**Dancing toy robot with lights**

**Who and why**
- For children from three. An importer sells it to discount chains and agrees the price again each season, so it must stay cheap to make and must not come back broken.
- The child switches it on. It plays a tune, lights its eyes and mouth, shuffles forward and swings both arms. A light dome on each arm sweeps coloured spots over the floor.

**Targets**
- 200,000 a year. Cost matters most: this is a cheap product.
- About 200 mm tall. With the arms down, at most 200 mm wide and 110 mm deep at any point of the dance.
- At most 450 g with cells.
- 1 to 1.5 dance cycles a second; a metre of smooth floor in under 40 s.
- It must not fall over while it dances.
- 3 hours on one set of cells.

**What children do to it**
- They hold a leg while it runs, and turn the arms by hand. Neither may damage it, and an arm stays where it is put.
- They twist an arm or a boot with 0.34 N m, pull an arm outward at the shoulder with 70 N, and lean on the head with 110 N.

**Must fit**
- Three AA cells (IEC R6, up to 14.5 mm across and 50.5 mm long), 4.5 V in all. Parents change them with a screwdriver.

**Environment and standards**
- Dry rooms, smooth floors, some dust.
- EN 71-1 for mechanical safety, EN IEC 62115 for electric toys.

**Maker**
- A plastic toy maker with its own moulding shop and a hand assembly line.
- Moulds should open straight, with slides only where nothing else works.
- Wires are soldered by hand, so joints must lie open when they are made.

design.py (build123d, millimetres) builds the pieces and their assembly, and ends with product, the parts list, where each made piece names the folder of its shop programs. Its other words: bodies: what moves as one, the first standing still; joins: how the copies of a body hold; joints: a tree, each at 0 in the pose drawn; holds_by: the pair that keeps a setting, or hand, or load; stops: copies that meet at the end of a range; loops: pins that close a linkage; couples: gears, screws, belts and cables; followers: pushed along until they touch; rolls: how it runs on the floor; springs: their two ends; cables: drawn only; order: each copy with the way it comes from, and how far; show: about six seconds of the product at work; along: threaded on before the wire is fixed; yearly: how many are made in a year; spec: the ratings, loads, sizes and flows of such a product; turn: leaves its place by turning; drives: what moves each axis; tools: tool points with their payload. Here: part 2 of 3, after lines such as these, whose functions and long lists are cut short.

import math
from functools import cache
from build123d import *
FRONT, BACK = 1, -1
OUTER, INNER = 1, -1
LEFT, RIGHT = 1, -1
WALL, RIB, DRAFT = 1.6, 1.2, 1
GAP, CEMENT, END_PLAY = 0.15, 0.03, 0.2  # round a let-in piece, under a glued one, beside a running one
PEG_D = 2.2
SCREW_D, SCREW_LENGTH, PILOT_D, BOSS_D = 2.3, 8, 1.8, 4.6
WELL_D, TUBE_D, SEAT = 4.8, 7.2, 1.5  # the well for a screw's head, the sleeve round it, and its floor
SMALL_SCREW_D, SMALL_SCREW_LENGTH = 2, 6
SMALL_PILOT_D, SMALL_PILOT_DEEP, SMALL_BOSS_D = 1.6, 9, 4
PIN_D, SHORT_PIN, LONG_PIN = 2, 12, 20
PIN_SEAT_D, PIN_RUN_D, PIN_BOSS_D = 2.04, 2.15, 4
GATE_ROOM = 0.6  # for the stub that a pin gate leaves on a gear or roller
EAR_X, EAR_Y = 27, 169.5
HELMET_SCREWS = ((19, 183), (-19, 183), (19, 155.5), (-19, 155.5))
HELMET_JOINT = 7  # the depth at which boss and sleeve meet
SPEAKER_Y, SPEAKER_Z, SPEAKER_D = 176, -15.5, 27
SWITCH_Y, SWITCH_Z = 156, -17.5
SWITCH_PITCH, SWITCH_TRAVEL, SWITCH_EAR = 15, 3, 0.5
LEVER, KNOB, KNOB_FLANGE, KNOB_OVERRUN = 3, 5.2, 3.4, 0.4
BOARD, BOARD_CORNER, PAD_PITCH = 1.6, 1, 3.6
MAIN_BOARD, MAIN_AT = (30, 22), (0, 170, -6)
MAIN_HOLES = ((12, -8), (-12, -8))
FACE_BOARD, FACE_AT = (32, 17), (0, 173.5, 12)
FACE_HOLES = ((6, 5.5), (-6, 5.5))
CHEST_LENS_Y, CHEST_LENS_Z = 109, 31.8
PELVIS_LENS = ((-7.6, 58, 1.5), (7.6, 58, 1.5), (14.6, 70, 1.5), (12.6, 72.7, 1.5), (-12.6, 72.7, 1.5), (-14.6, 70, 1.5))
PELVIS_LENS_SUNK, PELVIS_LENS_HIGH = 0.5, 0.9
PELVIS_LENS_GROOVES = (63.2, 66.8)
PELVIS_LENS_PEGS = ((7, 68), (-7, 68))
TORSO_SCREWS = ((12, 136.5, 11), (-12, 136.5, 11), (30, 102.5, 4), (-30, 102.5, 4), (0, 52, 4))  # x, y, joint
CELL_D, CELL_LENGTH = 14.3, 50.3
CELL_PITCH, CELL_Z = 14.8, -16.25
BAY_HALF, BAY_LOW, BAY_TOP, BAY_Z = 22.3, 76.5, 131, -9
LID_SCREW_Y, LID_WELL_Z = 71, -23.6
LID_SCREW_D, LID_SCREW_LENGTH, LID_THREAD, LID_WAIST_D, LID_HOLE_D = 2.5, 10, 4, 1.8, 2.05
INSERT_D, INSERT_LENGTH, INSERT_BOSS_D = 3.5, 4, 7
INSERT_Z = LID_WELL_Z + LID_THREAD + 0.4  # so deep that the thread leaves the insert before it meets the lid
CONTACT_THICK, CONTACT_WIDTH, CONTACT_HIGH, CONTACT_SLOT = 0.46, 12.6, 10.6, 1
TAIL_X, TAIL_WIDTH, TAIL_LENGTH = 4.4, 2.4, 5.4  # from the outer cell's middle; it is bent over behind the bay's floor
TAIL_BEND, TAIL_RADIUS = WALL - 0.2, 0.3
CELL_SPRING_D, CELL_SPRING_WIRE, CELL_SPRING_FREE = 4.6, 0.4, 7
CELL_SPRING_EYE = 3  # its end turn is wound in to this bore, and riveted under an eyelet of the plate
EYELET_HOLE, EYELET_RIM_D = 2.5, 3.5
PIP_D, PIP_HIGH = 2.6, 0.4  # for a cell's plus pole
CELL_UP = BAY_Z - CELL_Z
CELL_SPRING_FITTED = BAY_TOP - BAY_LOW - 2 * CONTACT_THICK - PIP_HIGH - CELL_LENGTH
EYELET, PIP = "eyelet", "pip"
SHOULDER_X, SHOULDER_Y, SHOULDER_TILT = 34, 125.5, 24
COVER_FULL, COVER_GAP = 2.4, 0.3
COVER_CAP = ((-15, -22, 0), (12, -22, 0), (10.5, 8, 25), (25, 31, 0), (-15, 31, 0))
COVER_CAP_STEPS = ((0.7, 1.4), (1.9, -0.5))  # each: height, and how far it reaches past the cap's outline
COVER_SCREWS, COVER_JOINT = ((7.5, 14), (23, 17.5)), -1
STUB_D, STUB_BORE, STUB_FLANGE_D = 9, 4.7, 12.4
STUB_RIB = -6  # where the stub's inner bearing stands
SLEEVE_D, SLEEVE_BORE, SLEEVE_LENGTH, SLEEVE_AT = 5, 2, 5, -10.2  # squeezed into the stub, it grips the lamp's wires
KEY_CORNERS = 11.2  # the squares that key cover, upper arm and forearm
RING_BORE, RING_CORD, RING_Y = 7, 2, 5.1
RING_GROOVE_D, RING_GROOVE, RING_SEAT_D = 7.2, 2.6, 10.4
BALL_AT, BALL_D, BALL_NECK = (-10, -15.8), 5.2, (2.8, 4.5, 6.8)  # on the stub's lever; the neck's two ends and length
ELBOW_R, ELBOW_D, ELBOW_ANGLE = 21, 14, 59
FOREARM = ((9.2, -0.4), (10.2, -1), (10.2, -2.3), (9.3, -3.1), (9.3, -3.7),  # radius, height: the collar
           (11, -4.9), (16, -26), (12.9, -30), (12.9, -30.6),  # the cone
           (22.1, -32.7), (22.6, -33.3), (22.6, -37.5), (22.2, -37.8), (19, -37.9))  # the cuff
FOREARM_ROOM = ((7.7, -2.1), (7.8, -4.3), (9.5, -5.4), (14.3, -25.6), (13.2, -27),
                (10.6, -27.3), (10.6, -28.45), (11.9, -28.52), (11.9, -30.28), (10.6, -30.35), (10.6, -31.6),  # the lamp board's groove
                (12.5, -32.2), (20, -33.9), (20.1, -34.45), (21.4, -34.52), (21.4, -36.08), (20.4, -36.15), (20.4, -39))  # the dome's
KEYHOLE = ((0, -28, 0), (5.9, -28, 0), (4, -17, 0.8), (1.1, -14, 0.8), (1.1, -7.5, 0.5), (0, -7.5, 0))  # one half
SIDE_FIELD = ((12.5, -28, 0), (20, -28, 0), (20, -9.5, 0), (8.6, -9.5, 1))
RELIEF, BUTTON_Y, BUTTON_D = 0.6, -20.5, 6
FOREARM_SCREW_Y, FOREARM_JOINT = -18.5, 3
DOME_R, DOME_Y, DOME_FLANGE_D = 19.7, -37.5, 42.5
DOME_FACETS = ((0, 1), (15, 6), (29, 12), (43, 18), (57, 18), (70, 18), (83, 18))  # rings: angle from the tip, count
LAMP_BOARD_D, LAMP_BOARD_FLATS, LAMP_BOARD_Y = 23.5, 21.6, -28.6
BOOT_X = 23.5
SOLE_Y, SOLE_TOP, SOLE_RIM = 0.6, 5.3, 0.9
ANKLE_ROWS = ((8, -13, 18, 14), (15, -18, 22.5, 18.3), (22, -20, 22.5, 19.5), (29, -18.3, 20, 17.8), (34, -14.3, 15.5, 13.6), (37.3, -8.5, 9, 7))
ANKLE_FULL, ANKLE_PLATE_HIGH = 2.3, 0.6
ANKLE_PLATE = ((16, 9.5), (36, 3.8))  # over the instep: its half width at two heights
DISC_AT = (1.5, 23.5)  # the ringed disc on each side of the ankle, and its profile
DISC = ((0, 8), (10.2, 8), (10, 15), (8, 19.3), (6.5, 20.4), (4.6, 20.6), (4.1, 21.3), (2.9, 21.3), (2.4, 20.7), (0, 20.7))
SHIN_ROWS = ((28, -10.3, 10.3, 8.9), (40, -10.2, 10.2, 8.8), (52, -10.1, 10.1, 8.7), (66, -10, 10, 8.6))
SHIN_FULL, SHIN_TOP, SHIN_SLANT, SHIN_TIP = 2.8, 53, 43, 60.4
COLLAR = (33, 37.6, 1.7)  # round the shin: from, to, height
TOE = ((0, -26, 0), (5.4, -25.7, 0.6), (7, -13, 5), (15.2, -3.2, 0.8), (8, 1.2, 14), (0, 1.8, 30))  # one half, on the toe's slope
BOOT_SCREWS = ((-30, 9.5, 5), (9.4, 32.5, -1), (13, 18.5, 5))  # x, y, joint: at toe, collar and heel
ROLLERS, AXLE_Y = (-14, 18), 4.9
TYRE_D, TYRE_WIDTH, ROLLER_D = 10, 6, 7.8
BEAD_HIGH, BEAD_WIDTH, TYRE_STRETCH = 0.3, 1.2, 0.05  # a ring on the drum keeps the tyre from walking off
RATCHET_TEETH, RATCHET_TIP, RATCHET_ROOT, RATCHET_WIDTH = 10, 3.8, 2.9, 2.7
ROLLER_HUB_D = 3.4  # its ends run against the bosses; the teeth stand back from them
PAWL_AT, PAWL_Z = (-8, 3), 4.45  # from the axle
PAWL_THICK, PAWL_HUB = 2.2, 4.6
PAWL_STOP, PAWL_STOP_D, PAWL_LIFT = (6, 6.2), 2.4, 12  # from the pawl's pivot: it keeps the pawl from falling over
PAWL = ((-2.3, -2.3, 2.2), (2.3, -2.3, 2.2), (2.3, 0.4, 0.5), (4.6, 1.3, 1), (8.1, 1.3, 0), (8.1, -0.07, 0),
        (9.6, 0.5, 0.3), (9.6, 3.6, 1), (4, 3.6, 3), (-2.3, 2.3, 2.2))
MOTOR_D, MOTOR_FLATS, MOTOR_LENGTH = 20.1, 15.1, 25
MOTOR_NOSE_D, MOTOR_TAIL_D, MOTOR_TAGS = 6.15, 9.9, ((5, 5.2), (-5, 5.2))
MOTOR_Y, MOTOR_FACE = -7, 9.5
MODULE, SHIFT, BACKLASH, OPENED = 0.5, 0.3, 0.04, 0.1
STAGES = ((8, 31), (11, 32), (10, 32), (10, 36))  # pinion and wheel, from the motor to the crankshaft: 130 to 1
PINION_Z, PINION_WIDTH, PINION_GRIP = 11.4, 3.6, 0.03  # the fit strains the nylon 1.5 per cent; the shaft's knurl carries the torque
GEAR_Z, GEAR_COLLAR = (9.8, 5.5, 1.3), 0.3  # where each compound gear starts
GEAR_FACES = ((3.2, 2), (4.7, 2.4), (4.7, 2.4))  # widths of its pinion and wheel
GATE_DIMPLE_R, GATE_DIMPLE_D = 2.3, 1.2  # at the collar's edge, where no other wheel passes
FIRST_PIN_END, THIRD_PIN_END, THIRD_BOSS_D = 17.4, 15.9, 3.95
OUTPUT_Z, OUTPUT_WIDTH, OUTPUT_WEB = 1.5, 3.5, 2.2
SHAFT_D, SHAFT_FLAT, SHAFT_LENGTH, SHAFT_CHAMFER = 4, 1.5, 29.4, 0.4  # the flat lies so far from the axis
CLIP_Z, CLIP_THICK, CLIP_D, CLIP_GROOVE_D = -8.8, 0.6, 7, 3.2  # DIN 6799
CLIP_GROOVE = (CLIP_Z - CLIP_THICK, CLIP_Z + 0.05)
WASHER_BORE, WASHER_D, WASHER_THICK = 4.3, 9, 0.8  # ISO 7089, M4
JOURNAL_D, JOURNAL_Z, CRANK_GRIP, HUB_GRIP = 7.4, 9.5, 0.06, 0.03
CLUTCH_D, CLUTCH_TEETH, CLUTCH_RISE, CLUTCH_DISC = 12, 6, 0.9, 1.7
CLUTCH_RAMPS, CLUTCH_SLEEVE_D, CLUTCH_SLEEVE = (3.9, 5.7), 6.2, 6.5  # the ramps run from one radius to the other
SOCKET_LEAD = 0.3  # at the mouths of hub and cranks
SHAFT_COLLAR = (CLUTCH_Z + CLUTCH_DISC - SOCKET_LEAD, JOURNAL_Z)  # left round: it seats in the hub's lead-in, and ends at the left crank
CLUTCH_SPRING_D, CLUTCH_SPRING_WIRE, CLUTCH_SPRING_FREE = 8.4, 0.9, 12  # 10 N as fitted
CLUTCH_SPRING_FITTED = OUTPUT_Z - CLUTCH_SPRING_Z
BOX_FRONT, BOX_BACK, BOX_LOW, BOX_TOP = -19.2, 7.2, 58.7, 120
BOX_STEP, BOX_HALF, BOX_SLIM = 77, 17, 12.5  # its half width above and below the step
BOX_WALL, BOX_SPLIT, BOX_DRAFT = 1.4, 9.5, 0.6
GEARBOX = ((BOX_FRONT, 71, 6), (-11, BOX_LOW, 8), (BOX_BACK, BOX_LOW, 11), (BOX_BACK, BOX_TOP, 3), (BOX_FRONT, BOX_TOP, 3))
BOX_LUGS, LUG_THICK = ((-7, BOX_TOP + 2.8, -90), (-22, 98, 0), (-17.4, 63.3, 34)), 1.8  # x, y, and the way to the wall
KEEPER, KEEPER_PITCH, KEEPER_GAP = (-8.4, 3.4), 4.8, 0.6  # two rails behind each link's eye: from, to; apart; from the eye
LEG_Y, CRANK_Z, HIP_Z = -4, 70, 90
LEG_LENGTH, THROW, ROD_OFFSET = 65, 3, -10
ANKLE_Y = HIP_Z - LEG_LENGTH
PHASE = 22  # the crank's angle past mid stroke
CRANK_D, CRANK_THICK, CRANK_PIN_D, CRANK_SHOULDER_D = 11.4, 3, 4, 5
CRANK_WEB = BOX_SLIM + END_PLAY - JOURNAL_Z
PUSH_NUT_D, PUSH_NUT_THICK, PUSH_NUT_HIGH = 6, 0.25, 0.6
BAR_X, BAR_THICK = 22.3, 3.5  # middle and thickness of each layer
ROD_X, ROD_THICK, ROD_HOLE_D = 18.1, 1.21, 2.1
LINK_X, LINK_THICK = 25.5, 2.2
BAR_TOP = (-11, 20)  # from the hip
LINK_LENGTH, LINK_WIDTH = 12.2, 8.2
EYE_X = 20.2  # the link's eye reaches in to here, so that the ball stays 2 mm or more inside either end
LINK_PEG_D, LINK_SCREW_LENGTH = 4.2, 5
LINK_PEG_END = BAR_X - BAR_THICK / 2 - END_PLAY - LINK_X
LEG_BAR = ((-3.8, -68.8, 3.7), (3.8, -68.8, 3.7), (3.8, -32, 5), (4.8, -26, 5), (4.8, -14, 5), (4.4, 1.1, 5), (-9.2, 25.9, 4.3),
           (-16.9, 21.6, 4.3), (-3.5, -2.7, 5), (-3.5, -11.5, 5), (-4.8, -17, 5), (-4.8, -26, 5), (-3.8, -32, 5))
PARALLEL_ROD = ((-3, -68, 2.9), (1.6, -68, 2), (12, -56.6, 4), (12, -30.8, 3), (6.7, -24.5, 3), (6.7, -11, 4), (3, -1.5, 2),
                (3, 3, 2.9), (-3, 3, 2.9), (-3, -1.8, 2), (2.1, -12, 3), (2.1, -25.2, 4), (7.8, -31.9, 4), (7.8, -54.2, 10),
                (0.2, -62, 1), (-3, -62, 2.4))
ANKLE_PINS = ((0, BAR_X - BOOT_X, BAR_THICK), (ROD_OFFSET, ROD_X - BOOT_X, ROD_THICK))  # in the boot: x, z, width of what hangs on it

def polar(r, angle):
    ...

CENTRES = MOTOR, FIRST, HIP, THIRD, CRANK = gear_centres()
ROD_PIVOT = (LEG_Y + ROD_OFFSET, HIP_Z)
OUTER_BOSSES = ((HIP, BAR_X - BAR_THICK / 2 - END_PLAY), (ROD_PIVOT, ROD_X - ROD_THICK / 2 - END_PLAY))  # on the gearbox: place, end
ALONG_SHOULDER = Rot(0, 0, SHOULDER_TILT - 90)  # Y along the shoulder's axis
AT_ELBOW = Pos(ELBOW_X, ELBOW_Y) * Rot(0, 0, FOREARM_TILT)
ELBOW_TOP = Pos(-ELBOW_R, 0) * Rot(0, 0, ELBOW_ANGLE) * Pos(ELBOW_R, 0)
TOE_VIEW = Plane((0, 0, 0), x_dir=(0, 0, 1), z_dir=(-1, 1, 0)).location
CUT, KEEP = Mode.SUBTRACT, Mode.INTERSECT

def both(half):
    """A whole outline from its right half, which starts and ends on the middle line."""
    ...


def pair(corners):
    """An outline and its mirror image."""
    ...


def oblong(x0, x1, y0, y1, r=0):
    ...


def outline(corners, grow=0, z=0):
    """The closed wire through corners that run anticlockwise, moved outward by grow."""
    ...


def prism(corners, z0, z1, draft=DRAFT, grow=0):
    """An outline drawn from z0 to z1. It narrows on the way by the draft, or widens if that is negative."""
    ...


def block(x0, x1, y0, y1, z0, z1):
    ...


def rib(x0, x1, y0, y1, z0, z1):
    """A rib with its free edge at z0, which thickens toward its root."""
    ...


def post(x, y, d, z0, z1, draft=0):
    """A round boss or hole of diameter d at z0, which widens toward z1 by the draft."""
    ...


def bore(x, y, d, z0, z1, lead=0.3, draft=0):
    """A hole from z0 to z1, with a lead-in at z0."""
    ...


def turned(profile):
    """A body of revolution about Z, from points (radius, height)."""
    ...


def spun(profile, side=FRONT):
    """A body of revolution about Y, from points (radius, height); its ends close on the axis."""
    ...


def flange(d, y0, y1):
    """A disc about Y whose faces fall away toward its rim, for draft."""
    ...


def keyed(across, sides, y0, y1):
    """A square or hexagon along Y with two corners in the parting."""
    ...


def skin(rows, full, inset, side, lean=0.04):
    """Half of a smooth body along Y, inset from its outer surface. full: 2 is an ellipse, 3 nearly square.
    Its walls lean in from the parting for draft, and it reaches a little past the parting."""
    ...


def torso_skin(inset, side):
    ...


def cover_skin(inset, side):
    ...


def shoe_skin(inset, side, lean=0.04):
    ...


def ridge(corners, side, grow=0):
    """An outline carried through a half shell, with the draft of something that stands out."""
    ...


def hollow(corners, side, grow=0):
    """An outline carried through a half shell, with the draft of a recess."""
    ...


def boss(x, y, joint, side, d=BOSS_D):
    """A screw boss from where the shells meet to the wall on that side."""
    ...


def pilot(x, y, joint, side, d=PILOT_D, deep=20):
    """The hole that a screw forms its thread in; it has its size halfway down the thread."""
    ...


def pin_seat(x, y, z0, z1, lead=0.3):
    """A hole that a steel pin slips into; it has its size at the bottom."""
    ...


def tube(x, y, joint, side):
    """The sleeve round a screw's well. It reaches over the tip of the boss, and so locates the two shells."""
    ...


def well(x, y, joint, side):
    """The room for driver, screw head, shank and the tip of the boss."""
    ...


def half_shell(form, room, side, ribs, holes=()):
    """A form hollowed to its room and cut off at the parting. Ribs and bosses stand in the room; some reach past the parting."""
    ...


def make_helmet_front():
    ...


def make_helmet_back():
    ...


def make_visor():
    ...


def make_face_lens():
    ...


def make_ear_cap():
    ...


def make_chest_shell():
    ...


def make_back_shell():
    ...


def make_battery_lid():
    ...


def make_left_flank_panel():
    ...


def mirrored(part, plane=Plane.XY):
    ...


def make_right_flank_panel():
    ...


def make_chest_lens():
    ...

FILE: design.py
@cache
def pelvis_lens_front():
    """Its border, and three bars that stand a little higher."""
    bars = prism(PELVIS_LENS, 18, 32, 0, -2) - [block(-20, 20, y - 0.55, y + 0.55, 10, 40) for y in PELVIS_LENS_GROOVES]
    return torso_skin(-PELVIS_LENS_HIGH, FRONT) + (torso_skin(-PELVIS_LENS_HIGH - 0.5, FRONT) & bars)


def pelvis_lens_pocket():
    pegs = [post(x, y, PEG_D, 23.4, 30) for x, y in PELVIS_LENS_PEGS]
    return (hollow(PELVIS_LENS, FRONT, -GAP) - torso_skin(PELVIS_LENS_SUNK - CEMENT, FRONT)) + pegs


def make_pelvis_lens():
    with BuildPart() as lens:
        add(pelvis_lens_pocket())
        add(pelvis_lens_front(), mode=KEEP)
    return lens.part


def tail_edges(cells):
    middle = -TAIL_X if cells == 1 else CELL_PITCH / 2 + TAIL_X
    return middle - TAIL_WIDTH / 2, middle + TAIL_WIDTH / 2


def contact_outline(cells, tail=TAIL_LENGTH, tip=0.4):
    """The blank of a plate across one or two cells, with its tail."""
    half, (x0, x1) = (CONTACT_WIDTH + (cells - 1) * CELL_PITCH) / 2, tail_edges(cells)
    return ((-half, 0, 0.3), (x0, 0, 0.25), (x0, -tail, tip), (x1, -tail, tip), (x1, 0, 0.25), (half, 0, 0.3),
            (half, CONTACT_HIGH, 3), (-half, CONTACT_HIGH, 3))


def contact_forms(forms):
    """Each form, with its place over the middle of a cell."""
    return [(form, (k - (len(forms) - 1) / 2) * CELL_PITCH, CELL_UP) for k, form in enumerate(forms)]


def formed_plate(corners, forms, eyelet):
    """A plate with a pip for each plus pole, and for each spring an eyelet of that outer profile."""
    t, foot, hole = CONTACT_THICK, PIP_D / 2 + PIP_HIGH, EYELET_HOLE / 2
    with BuildPart() as plate:
        extrude(Face(outline(corners)), amount=t, dir=(0, 0, 1))
        for form, x, y in contact_forms(forms):
            with Locations((x, y)):
                if form == PIP:
                    add(turned(((0, t), (foot, t), (PIP_D / 2, t + PIP_HIGH), (0, t + PIP_HIGH))))
                    add(turned(((0, 0), (foot, 0), (PIP_D / 2, PIP_HIGH), (0, PIP_HIGH))), mode=CUT)
                else:
                    add(turned(((0, t), (hole + t / 2, t), *eyelet, (0, eyelet[-1][1]))))
                    Hole(hole)
    return plate.part


def contact(*forms):
    """The plate as set: its eyelet is spread over the spring's end turn, and its tail is bent over, which keeps it in the bay."""
    (x0, _), outer = tail_edges(len(forms)), TAIL_RADIUS + CONTACT_THICK
    leg = TAIL_LENGTH - TAIL_BEND - math.pi / 2 * (TAIL_RADIUS + CONTACT_THICK / 2)
    over, rim = CONTACT_THICK + CELL_SPRING_WIRE, EYELET_RIM_D / 2
    spread = (((EYELET_HOLE + CONTACT_THICK) / 2, over), (rim, over), (rim, over + CONTACT_THICK / 2))
    with BuildPart() as plate:
        add(formed_plate(contact_outline(len(forms), TAIL_BEND, 0), forms, spread))
        with BuildSketch(Plane.YZ.offset(x0)):
            with Locations((-TAIL_BEND, outer)):
                Circle(outer)
                Circle(TAIL_RADIUS, mode=CUT)
                Rectangle(outer, outer, align=Align.MAX, mode=KEEP)
            with Locations((-TAIL_BEND - outer, outer)):
                Rectangle(CONTACT_THICK, leg, align=Align.MIN)
        extrude(amount=TAIL_WIDTH)
    return plate.part


def make_single_contact():
    return contact(EYELET)


def make_plus_contact():
    return contact(PIP)


def make_double_contact():
    return contact(PIP, EYELET)


def make_upper_double_contact():
    return contact(EYELET, PIP)


def plain_tube(outer, wall, length):
    with BuildPart() as body:
        with BuildSketch():
            Circle(outer / 2)
            Circle(outer / 2 - wall, mode=CUT)
        extrude(amount=length)
    return body.part


def make_cell_spring():
    with BuildPart() as spring:
        add(plain_tube(CELL_SPRING_D, CELL_SPRING_WIRE, CELL_SPRING_FITTED))
        add(plain_tube(CELL_SPRING_D, (CELL_SPRING_D - CELL_SPRING_EYE) / 2, CELL_SPRING_WIRE))
    return spring.part


# ======== Arms


def cover_bounds(inset, side):
    return prism(oblong(-30, 30, COVER_GAP, 60), -side * 2, side * 38, 0.6, -inset).moved(ALONG_SHOULDER)


def cover_room(inset, side):
    return cover_skin(inset, side) & cover_bounds(inset, side)


def elbow_bend(d, angle=ELBOW_ANGLE, start=0):
    ring = Face(Wire.make_circle(d / 2, Plane((0, 0, 0), x_dir=(1, 0, 0), z_dir=(0, 1, 0))))
    bend = Axis((-ELBOW_R, 0, 0), (0, 0, 1))
    return Solid.revolve(ring.rotate(bend, start), angle - start, bend)


def cover_openings(side):
    """Round seats for the stub and its O-ring, a square one for the upper arm, and the hole where that leaves."""
    journal, ring = STUB_D / 2 + 0.1, RING_SEAT_D / 2
    seats = spun(((journal, -1), (journal, 3), (ring, 3), (ring, RING_Y + 2)), side)
    return [seats.moved(ALONG_SHOULDER), keyed(KEY_CORNERS + 0.15, 4, -1, 2.6).moved(AT_ELBOW * ELBOW_TOP),
            elbow_bend(ELBOW_D + 2 * GAP, ELBOW_ANGLE + 0.4, 10).moved(AT_ELBOW)]


@cache
def shoulder_cover(side):
    with BuildPart() as form:
        add(cover_skin(0, side))
        for high, reach in COVER_CAP_STEPS:
            add(cover_skin(-high, side) & ridge(COVER_CAP, side, reach))
        add(cover_bounds(0, side), mode=KEEP)
    ribs = [rib(-8, 8, RING_Y - RING_CORD / 2, RING_Y + RING_CORD / 2, 0, side * 22).moved(ALONG_SHOULDER),
            rib(-8.5, 9.5, 0.5, 0.5 + 1.3, 0, side * 22).moved(AT_ELBOW * ELBOW_TOP)]
    ribs += [(boss if side == FRONT else tube)(x, y, COVER_JOINT, side) for x, y in COVER_SCREWS]
    with BuildPart() as cover:
        add(half_shell(form.part, cover_room(WALL, side), side, ribs, [pilot(x, y, COVER_JOINT, side) for x, y in COVER_SCREWS if side == FRONT]))
        add([*cover_openings(side), *(well(x, y, COVER_JOINT, side) for x, y in COVER_SCREWS if side == BACK)], mode=CUT)
    return cover.part


def make_left_shoulder_front():
    return shoulder_cover(FRONT)


def make_left_shoulder_back():
    return shoulder_cover(BACK)


def make_right_shoulder_front():
    return mirrored(shoulder_cover(FRONT))


def make_right_shoulder_back():
    return mirrored(shoulder_cover(BACK))


def stub_bore():
    return spun(((STUB_BORE / 2 - 0.1, -12), (STUB_BORE / 2 + 0.15, 10))).moved(ALONG_SHOULDER)


def make_shoulder_stub():
    collar, (neck_d, root_d, neck) = STUB_RIB - RIB - 0.25, BALL_NECK
    lever = oblong(3.5, 16.4, collar - 2.9, collar - 0.05, 0.5)
    near, far = RING_Y - RING_GROOVE / 2, RING_Y + RING_GROOVE / 2
    with BuildPart() as stub:
        with Locations(ALONG_SHOULDER):
            add([spun(((STUB_D / 2, collar - 1), (STUB_D / 2, 3))), flange(STUB_FLANGE_D, collar - 2.8, collar),
                 flange(STUB_FLANGE_D, -4, -WALL - 0.35)])
            # in the cover: the flange that takes the arm's pull, and the O-ring's groove
            add([flange(STUB_FLANGE_D, COVER_GAP + WALL + 0.35, near - 0.1), spun(((RING_GROOVE_D / 2, 2), (RING_GROOVE_D / 2, far + 0.5))),
                 flange(RING_SEAT_D - 0.4, far + 0.1, far + 1.3)])
            add([prism(lever, 0, side * 3) for side in (FRONT, BACK)])
        with Locations(BALL_AT):
            Sphere(BALL_D / 2, rotation=(0, 90, 0))
            Cone(neck_d / 2, root_d / 2, neck, rotation=(0, 90, 0), align=(Align.CENTER, Align.CENTER, Align.MIN))
        add(stub_bore(), mode=CUT)
    return stub.part


def elbow_ends():
    return Rot(0, 0, 180), ELBOW_TOP


def elbow_room(inset):
    way = spun(((STUB_BORE / 2 + (WALL - inset) / 2, -3), (STUB_BORE / 2 + (WALL - inset) / 2, 6)))
    return elbow_bend(ELBOW_D - 2 * inset, ELBOW_ANGLE - 2.5 * inset, 2.5 * inset) + [way.moved(end) for end in elbow_ends()]


@cache
def make_upper_arm_half_a():
    """In two halves, since no straight core leaves a bent tube."""
    with BuildPart() as arm:
        add(elbow_bend(ELBOW_D))
        with Locations(*elbow_ends()):
            add([flange(ELBOW_D - 0.4, -0.8, 0.05), keyed(KEY_CORNERS, 4, 0, 3), flange(STUB_FLANGE_D + 0.6, 2.25, 3.4)])
        add(elbow_room(WALL), mode=CUT)
        with BuildSketch(Plane.XZ):
            with PolarLocations(ELBOW_D / 2 + 0.3, 2, 68, 44, endpoint=True):
                Circle(0.7)
        revolve(axis=Axis((-ELBOW_R, 0, 0), (0, 0, 1)), revolution_arc=ELBOW_ANGLE - 12, mode=CUT)
        split(bisect_by=Plane.XY)
    return arm.part


def make_upper_arm_half_b():
    return mirrored(make_upper_arm_half_a())


def forearm_room(side):
    return spun(((3, FOREARM_ROOM[0][1] + 0.25), *FOREARM_ROOM), side)


def forearm_opening():
    return keyed(KEY_CORNERS + 0.15, 4, -3, 1)


def forearm(side):
    top, edge = ((r - RELIEF, y) for r, y in FOREARM[5:7])
    floor = spun((top, edge, (edge[0], edge[1] - 3)), side)
    fields = [prism(field, -side, side * 20, -DRAFT) for field in pair(SIDE_FIELD)]
    if side == FRONT:
        fields.append(prism(both(KEYHOLE), 8, 20, 0) - post(0, BUTTON_Y, BUTTON_D, 7, 21))
    form = spun(((3, FOREARM[0][1] + 0.3), *FOREARM), side) - (Compound(fields) - floor)
    at = (0, FOREARM_SCREW_Y, FOREARM_JOINT, side)
    key = block(-6, 6, LAMP_BOARD_Y - BOARD - 0.4, LAMP_BOARD_Y + 0.4, side * (LAMP_BOARD_FLATS / 2 + 0.1), side * 13)  # on the lamp board's flat
    with BuildPart() as half:
        add(half_shell(form, forearm_room(side), side, [key, boss(*at) if side == FRONT else tube(*at)], [pilot(*at)] if side == FRONT else []))
        add([forearm_opening(), *([well(*at)] if side == BACK else [])], mode=CUT)
    return half.part


def make_forearm_front():
    return forearm(FRONT)


def make_forearm_back():
    return forearm(BACK)


def dome_hollow():
    with BuildPart() as room:
        with BuildSketch(Plane.XZ):
            with BuildLine():
                wall = Polyline((0, DOME_R - 1.4), (0, -4), (DOME_R - 1.2, -4), (DOME_R - 1.4, 0.8))
                TangentArc(wall @ 0, wall @ 1, tangent=(1, 0))
            make_face()
        revolve()
    return room.part


def make_dome():
    with BuildPart() as dome:
        add(post(0, 0, 2 * DOME_R + 0.8, -1.5, 22))
        for ring, (tilt, count) in enumerate(DOME_FACETS):
            for k in range(count):
                out = polar(math.sin(math.radians(tilt)), 360 * (k + ring / 2) / count) + Vector(0, 0, math.cos(math.radians(tilt)))
                split(bisect_by=Plane(out * DOME_R, z_dir=out), keep=Keep.BOTTOM)
        add(post(0, 0, DOME_FLANGE_D, -2.9, -1.5))
        add(dome_hollow(), mode=CUT)
    return dome.part


# ======== Boots and legs


def boot_bounds(inset, side):
    return prism(oblong(-60, 60, SOLE_Y, 90), -side * 2, side * 38, 0.6, -inset)


def over_shin():
    """What lies above the shin's slanted top, which follows the pelvis."""
    slope = math.tan(math.radians(SHIN_SLANT))
    corners = ((SHIN_TOP - 11 * slope, -11), (SHIN_TIP, (SHIN_TIP - SHIN_TOP) / slope), (SHIN_TIP, 11), (70, 11), (70, -11))
    return Solid.extrude(Face(Wire.make_polygon([(-14, y, z) for y, z in corners])), (28, 0, 0))


def boot_room(inset, side):
    with BuildPart() as room:
        add(shoe_skin(inset, side))
        add(skin(ANKLE_ROWS, ANKLE_FULL, inset, side))
        add(skin(SHIN_ROWS, SHIN_FULL, inset - 0.2, side))  # a thinner wall leaves room for the swing of bar and rod
        add(boot_bounds(inset, side), mode=KEEP)
        add(boot_openings(side))
    return room.part


def toe_prism(grow, draft=DRAFT, floor=24):
    return prism(both(TOE), floor, 50, draft, grow + 0.2 * draft).moved(TOE_VIEW)


def boot_openings(side):
    """Windows for the toe insert and the two rollers."""
    reach = TYRE_WIDTH / 2 + RATCHET_WIDTH + END_PLAY
    return [toe_prism(0) - block(-60, 0, -30, 4, -30, 30), *(prism(oblong(x - 4.9, x + 4.9, -1, 3.2), -side, side * reach) for x in ROLLERS)]


def over_instep(side):
    """The room of the plate on the ankle's front, which widens downward."""
    (low, wide), (high, narrow) = ANKLE_PLATE
    corners = ((low, -2), (high, -2), (high, narrow), (low, wide))
    return Solid.extrude(Face(Wire.make_polygon([(-30, y, side * z) for y, z in corners])), (25, 0, 0))


@cache
def boot(side):
    with BuildPart() as form:
        add(shoe_skin(0, side))
        add(shoe_skin(-SOLE_RIM, side) & ridge(oblong(-60, 60, -30, SOLE_TOP), side))
        add(skin(ANKLE_ROWS, ANKLE_FULL, 0, side))
        add(skin(ANKLE_ROWS, ANKLE_FULL, -ANKLE_PLATE_HIGH, side) & over_instep(side))
        add(skin(SHIN_ROWS, SHIN_FULL, 0, side))
        add(skin(SHIN_ROWS, SHIN_FULL, -COLLAR[2], side) & ridge(oblong(-20, 20, *COLLAR[:2]), side))
        add(turned([(r, side * z) for r, z in DISC]).moved(Pos(*DISC_AT)))
        add(boot_bounds(0, side), mode=KEEP)
        add(over_shin(), mode=CUT)
    # each pin's boss ends beside what runs on the pin
    layers = [(x, ANKLE_Y, middle, thick, SHORT_PIN) for x, middle, thick in ANKLE_PINS]
    layers += [(x, AXLE_Y, 0, TYRE_WIDTH + 2 * RATCHET_WIDTH, LONG_PIN) for x in ROLLERS]
    pins = [(x, y, middle + side * (thick / 2 + END_PLAY), middle + side * (length / 2 + 0.1)) for x, y, middle, thick, length in layers]
    pawls = [(x + PAWL_AT[0], AXLE_Y + PAWL_AT[1], PAWL_Z + side * (PAWL_HUB / 2 + END_PLAY)) for x in ROLLERS]
    ribs = [post(x, y, PIN_BOSS_D, z, side * 30, 0.6) for x, y, z, *_ in pins + pawls]
    # webs tie the bosses to the sole, and the rod's boss to the ankle's roof
    webs = [(*pin[:3], half, end) for pin, half, end in zip(pins + pawls, (RIB / 2, RIB / 2, 1.5, 1.5, 0.8, 0.8), (0.2, 38, 0.2, 0.2, 0.2, 0.2))]
    ribs += [rib(x - half, x + half, *sorted((y, end)), side * (max(side * z, 0) + 0.3), side * 30) for x, y, z, half, end in webs]
    ribs += [(boss if side == OUTER else tube)(*at, side) for at in BOOT_SCREWS]
    holes = [pin_seat(*pin) for pin in pins]
    if side == OUTER:
        ribs += [post(x, y, PEG_D, z, 0.3, -0.6) for x, y, z in pawls]
        ribs += [post(x + PAWL_STOP[0], y + PAWL_STOP[1], PAWL_STOP_D, PAWL_Z - PAWL_THICK / 2, 30, 0.6) for x, y, _ in pawls]
        holes += [pilot(*at, side) for at in BOOT_SCREWS]
    else:
        holes += [bore(x, y, PEG_D, z, 0) for x, y, z in pawls]
    with BuildPart() as half:
        add(half_shell(form.part, boot_room(WALL, side), side, ribs, holes))
        if side == INNER:
            add([well(*at, side) for at in BOOT_SCREWS], mode=CUT)
    return half.part


def make_left_boot_outer():
    return boot(OUTER)


def make_left_boot_inner():
    return boot(INNER)


def make_right_boot_outer():
    return mirrored(boot(OUTER))


def make_right_boot_inner():
    return mirrored(boot(INNER))


def whole(half):
    with BuildPart() as two:
        add(half)
        split(bisect_by=Plane.XY)
        mirror(about=Plane.XY)
    return two.part


@cache
def toe_front():
    """The toe insert's face, and the flange behind the boot's wall."""
    return whole(shoe_skin(WALL + CEMENT, OUTER) + (shoe_skin(-0.2, OUTER, 0) & toe_prism(-GAP)))


@cache
def toe_pocket():
    """The flange ends square at the sole, the instep and the sides."""
    ends = [block(-60, 0, -30, 4, -30, 30), block(-17.7, 20, 0, 50, -30, 30), block(-28, 0, 0, 17.4, -30, 30)]
    return whole(toe_prism(1.4, -DRAFT, 21) - ends - shoe_skin(WALL + 1.1, OUTER))


def make_toe_insert():
    with BuildPart() as toe:
        add(toe_front())
        add(toe_pocket(), mode=KEEP)
    return toe.part


def make_leg_bar():
    """Of steel, since a child who pulls a boot sideways would snap a plastic one."""
    with BuildPart() as bar:
        with BuildSketch():
            add(Face(outline(LEG_BAR)))
            with Locations((0, 0), (0, -LEG_LENGTH)):
                Circle(PIN_RUN_D / 2, mode=CUT)
            with Locations(BAR_TOP):
                Circle(LINK_PEG_D / 2 + 0.13, mode=CUT)
            with Locations((0, CRANK_Z - HIP_Z)):
                SlotCenterToCenter(2 * THROW + 0.4, CRANK_PIN_D + 0.2, rotation=90, mode=CUT)
        extrude(amount=BAR_THICK / 2, both=True)
        chamfer([edge for face in bar.faces().filter_by(Axis.Z) for wire in face.inner_wires() for edge in wire.edges()], 0.3)
    return bar.part


def make_parallel_rod():
    """Of steel sheet, since it is bowed to pass through the shin beside the leg bar."""
    with BuildPart() as rod:
        with BuildSketch():
            add(Face(outline(PARALLEL_ROD)))
            with Locations((0, 0), (0, -LEG_LENGTH)):
                Circle(ROD_HOLE_D / 2, mode=CUT)
        extrude(amount=ROD_THICK / 2, both=True)
    return rod.part


def make_arm_link():
    with BuildPart() as link:
        with BuildSketch():
            with Locations((LINK_LENGTH / 2, 0)):
                SlotCenterToCenter(LINK_LENGTH, LINK_WIDTH)
        extrude(amount=LINK_THICK / 2, both=True)
        add([post(0, 0, LINK_WIDTH - 1, 0, BAR_X + BAR_THICK / 2 + 0.1 - LINK_X), post(0, 0, LINK_PEG_D, LINK_PEG_END, 0, 0.6)])
        add(post(LINK_LENGTH, 0, LINK_WIDTH - 0.4, EYE_X - LINK_X, 0, 0.6))
        add([bore(0, 0, SMALL_PILOT_D, LINK_PEG_END, 2, 0.2), bore(LINK_LENGTH, 0, BALL_D + 0.2, LINK_THICK / 2, EYE_X - LINK_X, 0.6)], mode=CUT)
    return link.part


def make_roller():
    teeth = [polar(r, 90 + 360 * k / RATCHET_TEETH) for k in range(RATCHET_TEETH) for r in (RATCHET_ROOT, RATCHET_TIP)]
    with BuildPart() as roller:
        add([post(0, 0, ROLLER_D + 0.05, 0, s * TYRE_WIDTH / 2, -DRAFT) for s in (1, -1)])
        Cylinder(ROLLER_D / 2 + BEAD_HIGH, BEAD_WIDTH)
        Cylinder(ROLLER_HUB_D / 2, TYRE_WIDTH + 2 * RATCHET_WIDTH)
        extrude(Face(Wire.make_polygon(teeth)), amount=TYRE_WIDTH / 2 + RATCHET_WIDTH - GATE_ROOM, both=True)
        Hole(PIN_RUN_D / 2)
        chamfer(roller.edges().filter_by(GeomType.CIRCLE).group_by(SortBy.RADIUS)[0], 0.3)
    return roller.part


def make_tyre():
    bore_r = ROLLER_D / 2 * (1 - TYRE_STRETCH)
    with BuildPart() as tyre:
        Cylinder(TYRE_D / 2, TYRE_WIDTH)
        fillet(tyre.edges().filter_by(GeomType.CIRCLE), 0.5)
        Hole(bore_r)
        Cylinder(bore_r + BEAD_HIGH, BEAD_WIDTH + 0.2, mode=CUT)
    return tyre.part


def make_pawl():
    with BuildPart() as pawl:
        extrude(Face(outline(PAWL)), amount=PAWL_THICK / 2, both=True)
        Cylinder(2.1, PAWL_HUB)
        Hole(PEG_D / 2 + 0.09)
    return pawl.part


# ======== Gearbox


def teeth(count, shift):
    """An involute gear's face, 20 degree pressure angle, with a tooth on the X axis."""
    pitch, pressure = MODULE * count / 2, math.radians(20)
    base, root, tip = pitch * math.cos(pressure), pitch - MODULE * (1.25 - shift), pitch + MODULE * (1 + shift / 3)
    thickness = MODULE * (math.pi / 2 + 2 * shift * math.tan(pressure)) - BACKLASH

    def involute(r):
        return math.tan(math.acos(base / r)) - math.acos(base / r)

    def half(r):
        """Half the angle that a tooth takes at this radius."""
        return math.degrees(thickness / (2 * pitch) + involute(pitch) - involute(max(r, base)))

    flank, edges = (max(root, base), (max(root, base) + tip) / 2, tip), []
    for k in range(count):
        at = 360 * k / count
        edges += [Edge.make_three_point_arc(*(polar(r, at + way * half(r)) for r in flank)) for way in (1, -1)]
        edges += [Edge.make_line(polar(root, at + way * half(root)), polar(base, at + way * half(root))) for way in (1, -1) if root < base]
        edges += [Edge.make_line(polar(tip, at - half(tip)), polar(tip, at + half(tip))),
                  Edge.make_line(polar(root, at + half(root)), polar(root, at + 360 / count - half(root)))]
    return Face(Wire(edges))


def make_motor_pinion():
    with BuildPart() as pinion:
        extrude(teeth(STAGES[0][0], SHIFT), amount=PINION_WIDTH, dir=(0, 0, 1))
        add(bore(0, 0, PIN_D - PINION_GRIP, 0, PINION_WIDTH, 0.15), mode=CUT)
    return pinion.part


def compound_gear(k):
    pinion, wheel = GEAR_FACES[k]
    end = pinion + wheel + GEAR_COLLAR
    with BuildPart() as gear:
        extrude(teeth(STAGES[k + 1][0], SHIFT), amount=pinion, dir=(0, 0, 1))
        extrude(teeth(STAGES[k][1], -SHIFT).moved(Pos(0, 0, pinion)), amount=wheel, dir=(0, 0, 1))
        add(post(0, 0, 3.8, pinion + wheel, end))
        add(post(GATE_DIMPLE_R, 0, GATE_DIMPLE_D, end - GATE_ROOM, end, 10), mode=CUT)
        add(bore(0, 0, PIN_RUN_D - 0.05, 0, 9), mode=CUT)
    return gear.part


def make_first_gear():
    return compound_gear(0)


def make_middle_gear():
    return compound_gear(1)


def clutch_teeth(grow):
    """Radial ramps of 45 degrees. At about 100 mN m they push the output gear back against its spring, and it slips."""
    (inner, outer), foot, crest, high = CLUTCH_RAMPS, 1.45, 0.45 - grow, CLUTCH_RISE + grow
    ramp = Face(Wire.make_polygon([(inner - grow, y, z) for y, z in ((-foot, -0.1), (foot, -0.1), (crest, high), (-crest, high))]))
    return [Solid.extrude(ramp, (outer - inner + 2 * grow, 0, 0)).rotate(Axis.Z, 360 * k / CLUTCH_TEETH) for k in range(CLUTCH_TEETH)]


def shaft_socket(play, length):
    """The crankshaft's section with its flat, from a lead-in at z = 0. Negative play is a press fit."""
    r = (SHAFT_D + play) / 2
    with BuildPart() as socket:
        with BuildSketch():
            Circle(r)
            with Locations((0, SHAFT_FLAT + play / 2)):
                Rectangle(SHAFT_D, SHAFT_D, align=(Align.CENTER, Align.MIN), mode=CUT)
        extrude(amount=length)
        add(turned(((0, 0), (r + SOCKET_LEAD, 0), (r + SOCKET_LEAD - 1, 1), (0, 1))))
    return socket.part


def make_output_gear():
    """It turns and slides on the clutch hub's sleeve."""
    with BuildPart() as gear:
        extrude(teeth(STAGES[3][1], -SHIFT), amount=OUTPUT_WIDTH, dir=(0, 0, 1))
        add(post(0, 0, CLUTCH_D + 1, OUTPUT_WEB, 4, 10), mode=CUT)
        add(bore(0, 0, CLUTCH_SLEEVE_D + GAP, OUTPUT_WEB, -1, 0.15), mode=CUT)
        with Locations(Pos(0, 0, OUTPUT_WEB) * Rot(0, 180, 0)):
            add(clutch_teeth(0.1), mode=CUT)
    return gear.part


def make_clutch_hub():
    """It is pressed on over the flat, and the spring keeps it against the collar. Its sleeve carries the output gear and guides the spring."""
    with BuildPart() as hub:
        add([post(0, 0, CLUTCH_D, 0, -CLUTCH_DISC), post(0, 0, CLUTCH_SLEEVE_D, 0, CLUTCH_SLEEVE, -0.6), *clutch_teeth(0)])
        with Locations((0, 0, -CLUTCH_DISC)):
            add(shaft_socket(-HUB_GRIP, CLUTCH_DISC + CLUTCH_SLEEVE), mode=CUT)
    return hub.part


def make_clutch_spring():
    return plain_tube(CLUTCH_SPRING_D, CLUTCH_SPRING_WIRE, CLUTCH_SPRING_FITTED)

def make_crankshaft():
    end, r, (low, high) = SHAFT_LENGTH / 2, SHAFT_D / 2, CLIP_GROOVE
    with BuildPart() as shaft:
        Cylinder(r, SHAFT_LENGTH)
        chamfer(shaft.edges().filter_by(GeomType.CIRCLE), SHAFT_CHAMFER)
        add(plain_tube(SHAFT_D + 1, (SHAFT_D + 1 - CLIP_GROOVE_D) / 2, high - low).moved(Pos(0, 0, low)), mode=CUT)
        add([block(-r, r, SHAFT_FLAT, r + 1, z0, z1) for z0, z1 in zip(SHAFT_COLLAR, (-end, end))], mode=CUT)
    return shaft.part


def make_crank():
    """The leg bar lies against the shoulder of its pin, and so keeps it on the shaft."""
    journal, pin, shoulder, tip = JOURNAL_D / 2, CRANK_PIN_D / 2, CRANK_SHOULDER_D / 2, BAR_X + BAR_THICK / 2 - JOURNAL_Z
    step = tip - BAR_THICK - END_PLAY
    with BuildPart() as crank:
        add(turned(((0, 0), (journal - 0.2, 0), (journal - 0.04, 0.3), (journal, CRANK_WEB), (0, CRANK_WEB))))
        with BuildSketch(Plane.XY.offset(CRANK_WEB)):
            Circle(CRANK_D / 2)
        extrude(amount=CRANK_THICK)
        with Locations((THROW, 0)):
            add(turned(((0, CRANK_WEB + 1), (shoulder + 0.1, CRANK_WEB + 1), (shoulder, step), (pin, step), (pin, tip - 0.3), (pin - 0.3, tip),
                        (0, tip))))
        add(shaft_socket(-CRANK_GRIP, SHAFT_LENGTH / 2 - JOURNAL_Z), mode=CUT)
    return crank.part


def gearbox_body(inset, side):
    """Wide round motor and gears, slim between the cranks."""
    with BuildPart() as body:
        add(prism(GEARBOX, BOX_SPLIT, side * (BOX_HALF - inset), BOX_DRAFT, -inset))
        add(prism(oblong(-30, 30, 40, BOX_STEP + inset), side * (BOX_SLIM - inset), side * 20, -DRAFT), mode=CUT)
    return body.part


def lugs(z):
    return [prism(oblong(-2.5, 3.6, -2.5, 2.5, 2.2), BOX_SPLIT, z).moved(Pos(x, y) * Rot(0, 0, turn)) for x, y, turn in BOX_LUGS]


def outer_fittings(side):
    """Bosses that space leg bar and rod from the wall, and the rails that keep the link's eye on its ball."""
    wall = side * (BOX_HALF - 0.5)
    rails = [MOTOR[1] + s * KEEPER_PITCH / 2 for s in (1, -1)]
    return [*(post(*at, 6, side * end, wall, DRAFT) for at, end in OUTER_BOSSES),
            *(rib(*KEEPER, y - RIB / 2, y + RIB / 2, side * (EYE_X - KEEPER_GAP), wall) for y in rails)]


def tail_seat():
    """The hole for the motor's rear boss; the rails pass over it."""
    return bore(*MOTOR, MOTOR_TAIL_D + 0.1, BOX_WALL - BOX_HALF, -BOX_HALF - 0.7)


def third_web(side):
    """It ties the third gear's boss to the step in the wall."""
    return rib(THIRD[0] - 1.6, THIRD[0] + 1.6, BOX_STEP + 1, THIRD[1], side * (BOX_SLIM - BOX_WALL + 0.1), side * (BOX_HALF - 1))


def make_gearbox_case():
    wall, (under, over) = 1 - BOX_HALF, (MOTOR[1] + s * (MOTOR_FLATS / 2 + 0.05) for s in (-1, 1))
    first_end, hip_end, third_end = (z - END_PLAY for z in GEAR_Z)
    with BuildPart() as case:
        add([gearbox_body(0, RIGHT), *lugs(BOX_SPLIT - 8), *outer_fittings(RIGHT)])
        add(gearbox_body(BOX_WALL, RIGHT), mode=CUT)
        # bosses that the gears run against
        add(post(*HIP, 4.8, hip_end, wall, BOX_DRAFT))
        add(post(*THIRD, THIRD_BOSS_D, third_end, wall, BOX_DRAFT))
        add(post(*ROD_PIVOT, 4.4, -12, wall, DRAFT))
        add([post(*CRANK, JOURNAL_D + 2.6, -JOURNAL_Z - END_PLAY, 0.5 - BOX_SLIM, DRAFT), third_web(RIGHT)])
        # the first gear's boss is also the bed of the motor; two ribs bear on the can's other flat
        add(prism(oblong(MOTOR_Y - 2.25, MOTOR_Y + 2.25, FIRST[1] - 2.25, under, 2), wall, first_end, BOX_DRAFT))
        add([prism(oblong(MOTOR_Y + x - 0.8, MOTOR_Y + x + 0.8, over, BOX_TOP - 0.6), wall, 5, BOX_DRAFT) for x in (4, -4)])
        # seats for the four pins
        add(pin_seat(*FIRST, first_end, FIRST_PIN_END - SHORT_PIN - 0.1, 0.1), mode=CUT)
        add(pin_seat(*THIRD, third_end, THIRD_PIN_END - LONG_PIN - 0.1), mode=CUT)
        add([post(*HIP, 2.4, -15, 6, 0.6), post(*ROD_PIVOT, 2.4, -15, -11, 0.6)], mode=CUT)
        add([pin_seat(*at, -14.9, BAR_THICK / 2 - BAR_X, 0.1) for at in (HIP, ROD_PIVOT)], mode=CUT)
        # the crank's bearing, holes for the motor's rear boss and terminals, and the screws
        add(bore(*CRANK, JOURNAL_D + GAP, -BOX_SLIM, -9), mode=CUT)
        add(tail_seat(), mode=CUT)
        add([post(MOTOR_Y + x, MOTOR[1] + y, 2.1, -18, -15) for x, y in MOTOR_TAGS], mode=CUT)
        add([pilot(x, y, BOX_SPLIT, RIGHT, deep=8) for x, y, _ in BOX_LUGS], mode=CUT)
    return case.part


def make_gearbox_cover():
    wall = BOX_HALF - 1
    first_end, hip_end, third_end = (z + sum(faces) + GEAR_COLLAR + END_PLAY for z, faces in zip(GEAR_Z, GEAR_FACES))
    bosses = ((FIRST, first_end), (HIP, hip_end), (THIRD, third_end), (ROD_PIVOT, hip_end))
    with BuildPart() as collar:  # it takes the motor's front boss, and is open toward the first gear
        add(post(*MOTOR, MOTOR_NOSE_D + 2.6, MOTOR_FACE + 0.05, wall, BOX_DRAFT))
        add(post(*MOTOR, MOTOR_NOSE_D + 0.1, MOTOR_FACE, wall, -BOX_DRAFT), mode=CUT)
        add(prism(((0, 0.6, 0), (-8, -3, 0), (0, -9, 0), (8, -3, 0)), 9, 17).moved(Pos(*MOTOR)), mode=CUT)
    with BuildPart() as cover:
        add([gearbox_body(0, LEFT), *lugs(BOX_SPLIT + LUG_THICK), *outer_fittings(LEFT), post(*FIRST, 4.4, FIRST_PIN_END + 1.2, wall, DRAFT)])
        add(gearbox_body(BOX_WALL, LEFT), mode=CUT)
        add([post(*at, THIRD_BOSS_D if at == THIRD else PIN_BOSS_D, z, wall, BOX_DRAFT) for at, z in bosses])
        # where the second gear's wheel passes, the third gear's boss is open on that side
        toward_hip = Pos(*THIRD) * Rot(0, 0, math.degrees(math.atan2(HIP[1] - THIRD[1], HIP[0] - THIRD[0])))
        add(prism(oblong(0.5, 3, -3, 3), hip_end + 0.2, third_end - 1, -BOX_DRAFT).moved(toward_hip), mode=CUT)
        add([post(*CRANK, JOURNAL_D + 2.6, JOURNAL_Z + END_PLAY, BOX_SLIM - 0.5, DRAFT), third_web(LEFT)])
        add(collar.part)
        # seats for the four pins
        add(pin_seat(*FIRST, first_end, FIRST_PIN_END + 0.1), mode=CUT)
        add(bore(*THIRD, PIN_SEAT_D, third_end, THIRD_PIN_END + 0.1, 0.1), mode=CUT)
        add([pin_seat(*at, hip_end, BAR_X - BAR_THICK / 2) for at in (HIP, ROD_PIVOT)], mode=CUT)
        # the crank's bearing, room for the motor's shaft, and the screws
        add(bore(*CRANK, JOURNAL_D + GAP, BOX_SLIM, 9), mode=CUT)
        add(post(*MOTOR, PIN_D + 1, 15, 18), mode=CUT)
        add([post(x, y, SCREW_D + 0.2, 9, 12) for x, y, _ in BOX_LUGS], mode=CUT)
    return cover.part


# ======== Circuit boards


def board(size, holes):
    with BuildPart() as bare:
        with BuildSketch():
            RectangleRounded(*size, BOARD_CORNER)
            with Locations(*holes):
                Circle(1.1, mode=CUT)
        extrude(amount=BOARD)
    return bare.part


def make_main_board():
    return board(MAIN_BOARD, MAIN_HOLES)


def make_face_board():
    return board(FACE_BOARD, FACE_HOLES)


def make_lamp_board():
    with BuildPart() as bare:
        with BuildSketch():
            Circle(LAMP_BOARD_D / 2)
            Rectangle(LAMP_BOARD_D + 1, LAMP_BOARD_FLATS, mode=KEEP)
        extrude(amount=BOARD)
    return bare.part


# ======== Bought parts


def make_screw(d, length, washer=0):
    head, high = 0.95 * d, 0.83 * d
    with BuildPart() as screw:
        add(turned(((0, -length), (0.1 * d, -length), (d / 2, 0.8 * d - length), (d / 2, 0), (head, 0), (head, 0.58 * high), (0.63 * d, high),
                    (0, high))))
        if washer:
            add(post(0, 0, washer, 0, 0.5))
        with Locations((0, 0, high)):
            Box(d, 0.22 * d, 0.9 * d, mode=CUT)
            Box(0.22 * d, d, 0.9 * d, mode=CUT)
    return screw.part


def make_lid_screw():
    r, waist, tip = LID_SCREW_D / 2, LID_WAIST_D / 2, -LID_SCREW_LENGTH
    with BuildPart() as screw:
        add(turned(((0, tip), (r - 0.3, tip), (r, tip + 0.3), (r, tip + LID_THREAD), (waist, tip + LID_THREAD), (waist, 0),
                    (2.25, 0), (2.25, 1), (1.5, 1.7), (0, 1.7))))
        with Locations((0, 0, 1.7)):
            Box(2.4, 0.5, 2, mode=CUT)
            Box(0.5, 2.4, 2, mode=CUT)
    return screw.part


def make_insert():
    with BuildPart() as insert:
        Cylinder(INSERT_D / 2, INSERT_LENGTH, align=(Align.CENTER, Align.CENTER, Align.MAX))
        Hole(LID_SCREW_D / 2)
    return insert.part


def make_push_nut():
    """Its dished middle bites the pin."""
    bite, rim = PIN_D / 2 - 0.02, PUSH_NUT_D / 2
    with BuildPart() as nut:
        add(turned(((bite, PUSH_NUT_HIGH - PUSH_NUT_THICK), (rim - 1.1, 0), (rim, 0), (rim, PUSH_NUT_THICK), (rim - 1.1, PUSH_NUT_THICK),
                    (bite, PUSH_NUT_HIGH))))
    return nut.part


def make_friction_ring():
    with BuildPart() as ring:
        Torus((RING_BORE + RING_CORD) / 2, RING_CORD / 2)
    return ring.part


def make_pin(length):
    with BuildPart() as pin:
        Cylinder(PIN_D / 2, length, align=(Align.CENTER, Align.CENTER, Align.MIN))
        chamfer(pin.edges().filter_by(GeomType.CIRCLE), 0.2)
    return pin.part


def make_clip():
    with BuildPart() as clip:
        with BuildSketch():
            Circle(CLIP_D / 2)
            Circle(CLIP_GROOVE_D / 2, mode=CUT)
            Polygon((0, -1.35), (CLIP_D / 2, -1.5), (CLIP_D / 2, 1.5), (0, 1.35), align=None, mode=CUT)
        extrude(amount=CLIP_THICK)
    return clip.part


def make_washer():
    return plain_tube(WASHER_D, (WASHER_D - WASHER_BORE) / 2, WASHER_THICK)


def make_wire_sleeve():
    return plain_tube(SLEEVE_D, (SLEEVE_D - SLEEVE_BORE) / 2, SLEEVE_LENGTH)


def make_motor():
    """The can, with its two bosses and two terminals."""
    with BuildPart() as motor:
        with BuildSketch():
            Circle(MOTOR_D / 2)
            Rectangle(MOTOR_D, MOTOR_FLATS, mode=KEEP)
        extrude(amount=-MOTOR_LENGTH)
        add([post(0, 0, MOTOR_NOSE_D, 0, 1.6), post(0, 0, MOTOR_TAIL_D, -MOTOR_LENGTH, -MOTOR_LENGTH - 2)])
        add([block(x - 0.75, x + 0.75, y - 0.15, y + 0.15, -MOTOR_LENGTH, -MOTOR_LENGTH - 3) for x, y in MOTOR_TAGS])
        add(post(0, 0, PIN_D + 0.05, 1 - MOTOR_LENGTH, 2), mode=CUT)
    return motor.part


def make_motor_shaft():
    with BuildPart() as shaft:
        add(post(0, 0, PIN_D, -23.9, 9.5))
    return shaft.part


def make_cell():
    with BuildPart() as cell:
        Cylinder(CELL_D / 2, CELL_LENGTH - 1.2, align=(Align.CENTER, Align.CENTER, Align.MIN))
        chamfer(cell.edges().filter_by(GeomType.CIRCLE), 0.4)
        add(post(0, 0, 5.1, CELL_LENGTH - 1.2, CELL_LENGTH))
    return cell.part


def make_speaker():
    with BuildPart() as speaker:
        add(turned(((0, 1.2), (SPEAKER_D / 2 - 1.5, 0.4), (SPEAKER_D / 2 - 1.5, 0), (SPEAKER_D / 2, 0), (SPEAKER_D / 2, 2.2), (7, 2.8), (7, 5.2),
                    (0, 5.2))))
    return speaker.part


def make_switch():
    with BuildPart() as switch:
        with BuildSketch():
            Rectangle(19.6, 5.6)
            with GridLocations(SWITCH_PITCH, 0, 2, 1):
                Circle(1.1, mode=CUT)
        extrude(amount=SWITCH_EAR)
        add([block(-5.4, 5.4, -2.8, 2.8, 0, 5.2), *(block(x - 0.2, x + 0.2, -0.7, 0.7, 5.2, 8) for x in (-3, 0, 3))])
        add(block(-(LEVER + SWITCH_TRAVEL) / 2, (LEVER + SWITCH_TRAVEL) / 2, -1.55, 1.55, 0, 1), mode=CUT)
        add(block(-4.6, 4.6, -1.55, 1.55, 1, 3.1), mode=CUT)
    return switch.part


def make_switch_lever():
    with BuildPart() as lever:
        add([block(-LEVER / 2, LEVER / 2, -LEVER / 2, LEVER / 2, -5, 3), block(-3, 3, -LEVER / 2, LEVER / 2, 1.05, 3.05)])
    return lever.part



UPRIGHT, SIDEWAYS = Plane.XZ.location, Plane.YZ.location
SIDES = {LEFT: "left", RIGHT: "right"}
CRANK_ANGLE = 270 - PHASE


def point(place, *local):
    return (place * Pos(*local)).position


def crank_pin(s):
    return Vector(CRANK) + polar(s * THROW, CRANK_ANGLE)


def leg(s):
    """Leg bar's place: it points from the hip at the crank pin."""
    reach = crank_pin(s) - Vector(HIP)
    return SIDEWAYS * Pos(*HIP, s * BAR_X) * Rot(0, 0, math.degrees(math.atan2(reach.X, -reach.Y)))


def foot(s):
    ankle = point(leg(s), 0, -LEG_LENGTH)
    return Pos(s * BOOT_X, ankle.Y, ankle.Z - ANKLE_Y) * SIDEWAYS


def shoulder_axis(s):
    return math.cos(math.radians(SHOULDER_TILT)), 0, s * math.sin(math.radians(SHOULDER_TILT))


def swung(s, angle):
    return Pos(s * SHOULDER_X, 0, SHOULDER_Y) * Location((0, 0, 0), shoulder_axis(s), angle) * Rot(0, 0, 90 - 90 * s) * UPRIGHT


@cache
def swing(s):
    """The arm's angle from plumb, at which its ball lies in the link's eye."""
    top, low, high = point(leg(s), *BAR_TOP), -45, 10
    for _ in range(30):
        angle = (low + high) / 2
        reach = point(swung(s, angle), *BALL_AT) - top
        low, high = (low, angle) if math.hypot(reach.Y, reach.Z) > LINK_LENGTH else (angle, high)
    return angle


def arm(s):
    return swung(s, swing(s))


def link(s):
    top, ball = point(leg(s), *BAR_TOP), point(arm(s), *BALL_AT)
    return Plane((s * LINK_X, top.Y, top.Z), x_dir=(0, ball.Y - top.Y, ball.Z - top.Z), z_dir=(s, 0, 0)).location


def lower_arm(s):
    return arm(s) * AT_ELBOW * Rot(0, 90 - 90 * s, 0)


def gear_places():
    """From the motor to the crankshaft, each turned so that its pinion meshes with the next wheel."""
    angles = [CRANK_ANGLE]
    for (pinion, wheel), here, there in zip(STAGES[::-1], CENTRES[-2::-1], CENTRES[::-1]):
        line = math.degrees(math.atan2(here[1] - there[1], here[0] - there[0]))
        angles.insert(0, line + 180 + (180 + (line - angles[0]) * wheel) / pinion)
    return [SIDEWAYS * Pos(*centre) * Rot(0, 0, angle) for centre, angle in zip(CENTRES, angles)]


OVER = Rot(0, 180, 0)
ROTOR, FIRST_GEAR, SECOND_GEAR, THIRD_GEAR, SHAFT = gear_places()
MOTOR_PLACE = SIDEWAYS * Pos(*MOTOR, MOTOR_FACE)
SWITCH_PLACE = UPRIGHT * Pos(0, SWITCH_Y, SWITCH_Z)
SWITCH_OFF = SWITCH_PLACE * Pos(SWITCH_TRAVEL / 2, 0)
MAIN_PLACE, FACE_PLACE = UPRIGHT * Pos(*MAIN_AT), UPRIGHT * Pos(*FACE_AT)
SPEAKER_PLACE = UPRIGHT * Pos(0, SPEAKER_Y, SPEAKER_Z)
LAMP = Pos(0, LAMP_BOARD_Y) * Rot(90, 0, 0)
BAY_ENDS = Pos(0, -BAY_Z, BAY_LOW), Pos(0, -BAY_Z, BAY_TOP) * OVER  # each with +Z toward the cells
PUSH_NUTS = ((ROD_PIVOT, ROD_X + ROD_THICK / 2 + END_PLAY), (HIP, BAR_X + BAR_THICK / 2 + END_PLAY))
WHEELS = [(s, x) for s in SIDES for x in ROLLERS]

if __name__ == "__main__":
    screw, small_screw = make_screw(SCREW_D, SCREW_LENGTH), make_screw(SMALL_SCREW_D, SMALL_SCREW_LENGTH)
    link_screw = make_screw(SMALL_SCREW_D, LINK_SCREW_LENGTH, washer=5.6)
    short_pin, long_pin = make_pin(SHORT_PIN), make_pin(LONG_PIN)
    cell, cell_spring, push_nut, ring = make_cell(), make_cell_spring(), make_push_nut(), make_friction_ring()
    ear, stub, dome, lamp_board = make_ear_cap(), make_shoulder_stub(), make_dome(), make_lamp_board()
    upper_a, upper_b, forearm_front, forearm_back = make_upper_arm_half_a(), make_upper_arm_half_b(), make_forearm_front(), make_forearm_back()
    bar, rod, arm_link = make_leg_bar(), make_parallel_rod(), make_arm_link()
    toe, roller, tyre, pawl = make_toe_insert(), make_roller(), make_tyre(), make_pawl()
    middle_gear, crank, sleeve = make_middle_gear(), make_crank(), make_wire_sleeve()
    seats = (BAY_ENDS[0] * Pos(-CELL_PITCH, CELL_UP, CONTACT_THICK), BAY_ENDS[1] * Pos(0, CELL_UP, CONTACT_THICK),
             BAY_ENDS[0] * Pos(CELL_PITCH, CELL_UP, CONTACT_THICK))
    assembly = Compound(children=[
        UPRIGHT * make_chest_shell(),  # Chest shell-1
        UPRIGHT * make_back_shell(),  # Back shell-1
        UPRIGHT * make_battery_lid(),  # Battery lid-1
        UPRIGHT * make_left_flank_panel(),  # Left flank panel-1
        UPRIGHT * make_right_flank_panel(),  # Right flank panel-1
        UPRIGHT * Pos(0, CHEST_LENS_Y, CHEST_LENS_Z + CEMENT) * make_chest_lens(),  # Chest lens-1
        UPRIGHT * make_pelvis_lens(),  # Pelvis lens-1
        *[UPRIGHT * Pos(x, y, joint - SEAT) * OVER * screw for x, y, joint in TORSO_SCREWS],  # Torso screw
        UPRIGHT * Pos(0, LID_SCREW_Y, LID_WELL_Z - SEAT) * OVER * make_lid_screw(),  # Lid screw-1
        UPRIGHT * Pos(0, LID_SCREW_Y, INSERT_Z) * OVER * make_insert(),  # Lid insert-1
        BAY_ENDS[0] * Pos(-CELL_PITCH, 0) * make_single_contact(),  # Single contact-1
        BAY_ENDS[1] * Pos(-CELL_PITCH, 0) * make_plus_contact(),  # Plus contact-1
        BAY_ENDS[0] * Pos(CELL_PITCH / 2, 0) * make_double_contact(),  # Double contact-1
        BAY_ENDS[1] * Pos(CELL_PITCH / 2, 0) * make_upper_double_contact(),  # Upper double contact-1
        *[seat * cell_spring for seat in seats],  # Cell spring
        *[seat * Pos(0, 0, CELL_SPRING_FITTED) * cell for seat in seats],  # Cell
        UPRIGHT * make_helmet_front(),  # Helmet front-1
        UPRIGHT * make_helmet_back(),  # Helmet back-1
        UPRIGHT * make_visor(),  # Visor-1
        UPRIGHT * make_face_lens(),  # Face lens-1
        *[Pos(s * EAR_X, 0, EAR_Y) * Rot(0, 90 * s, 0) * ear for s in SIDES],  # Ear cap
        *[UPRIGHT * Pos(x, y, HELMET_JOINT - SEAT) * OVER * screw for x, y in HELMET_SCREWS],  # Helmet screw
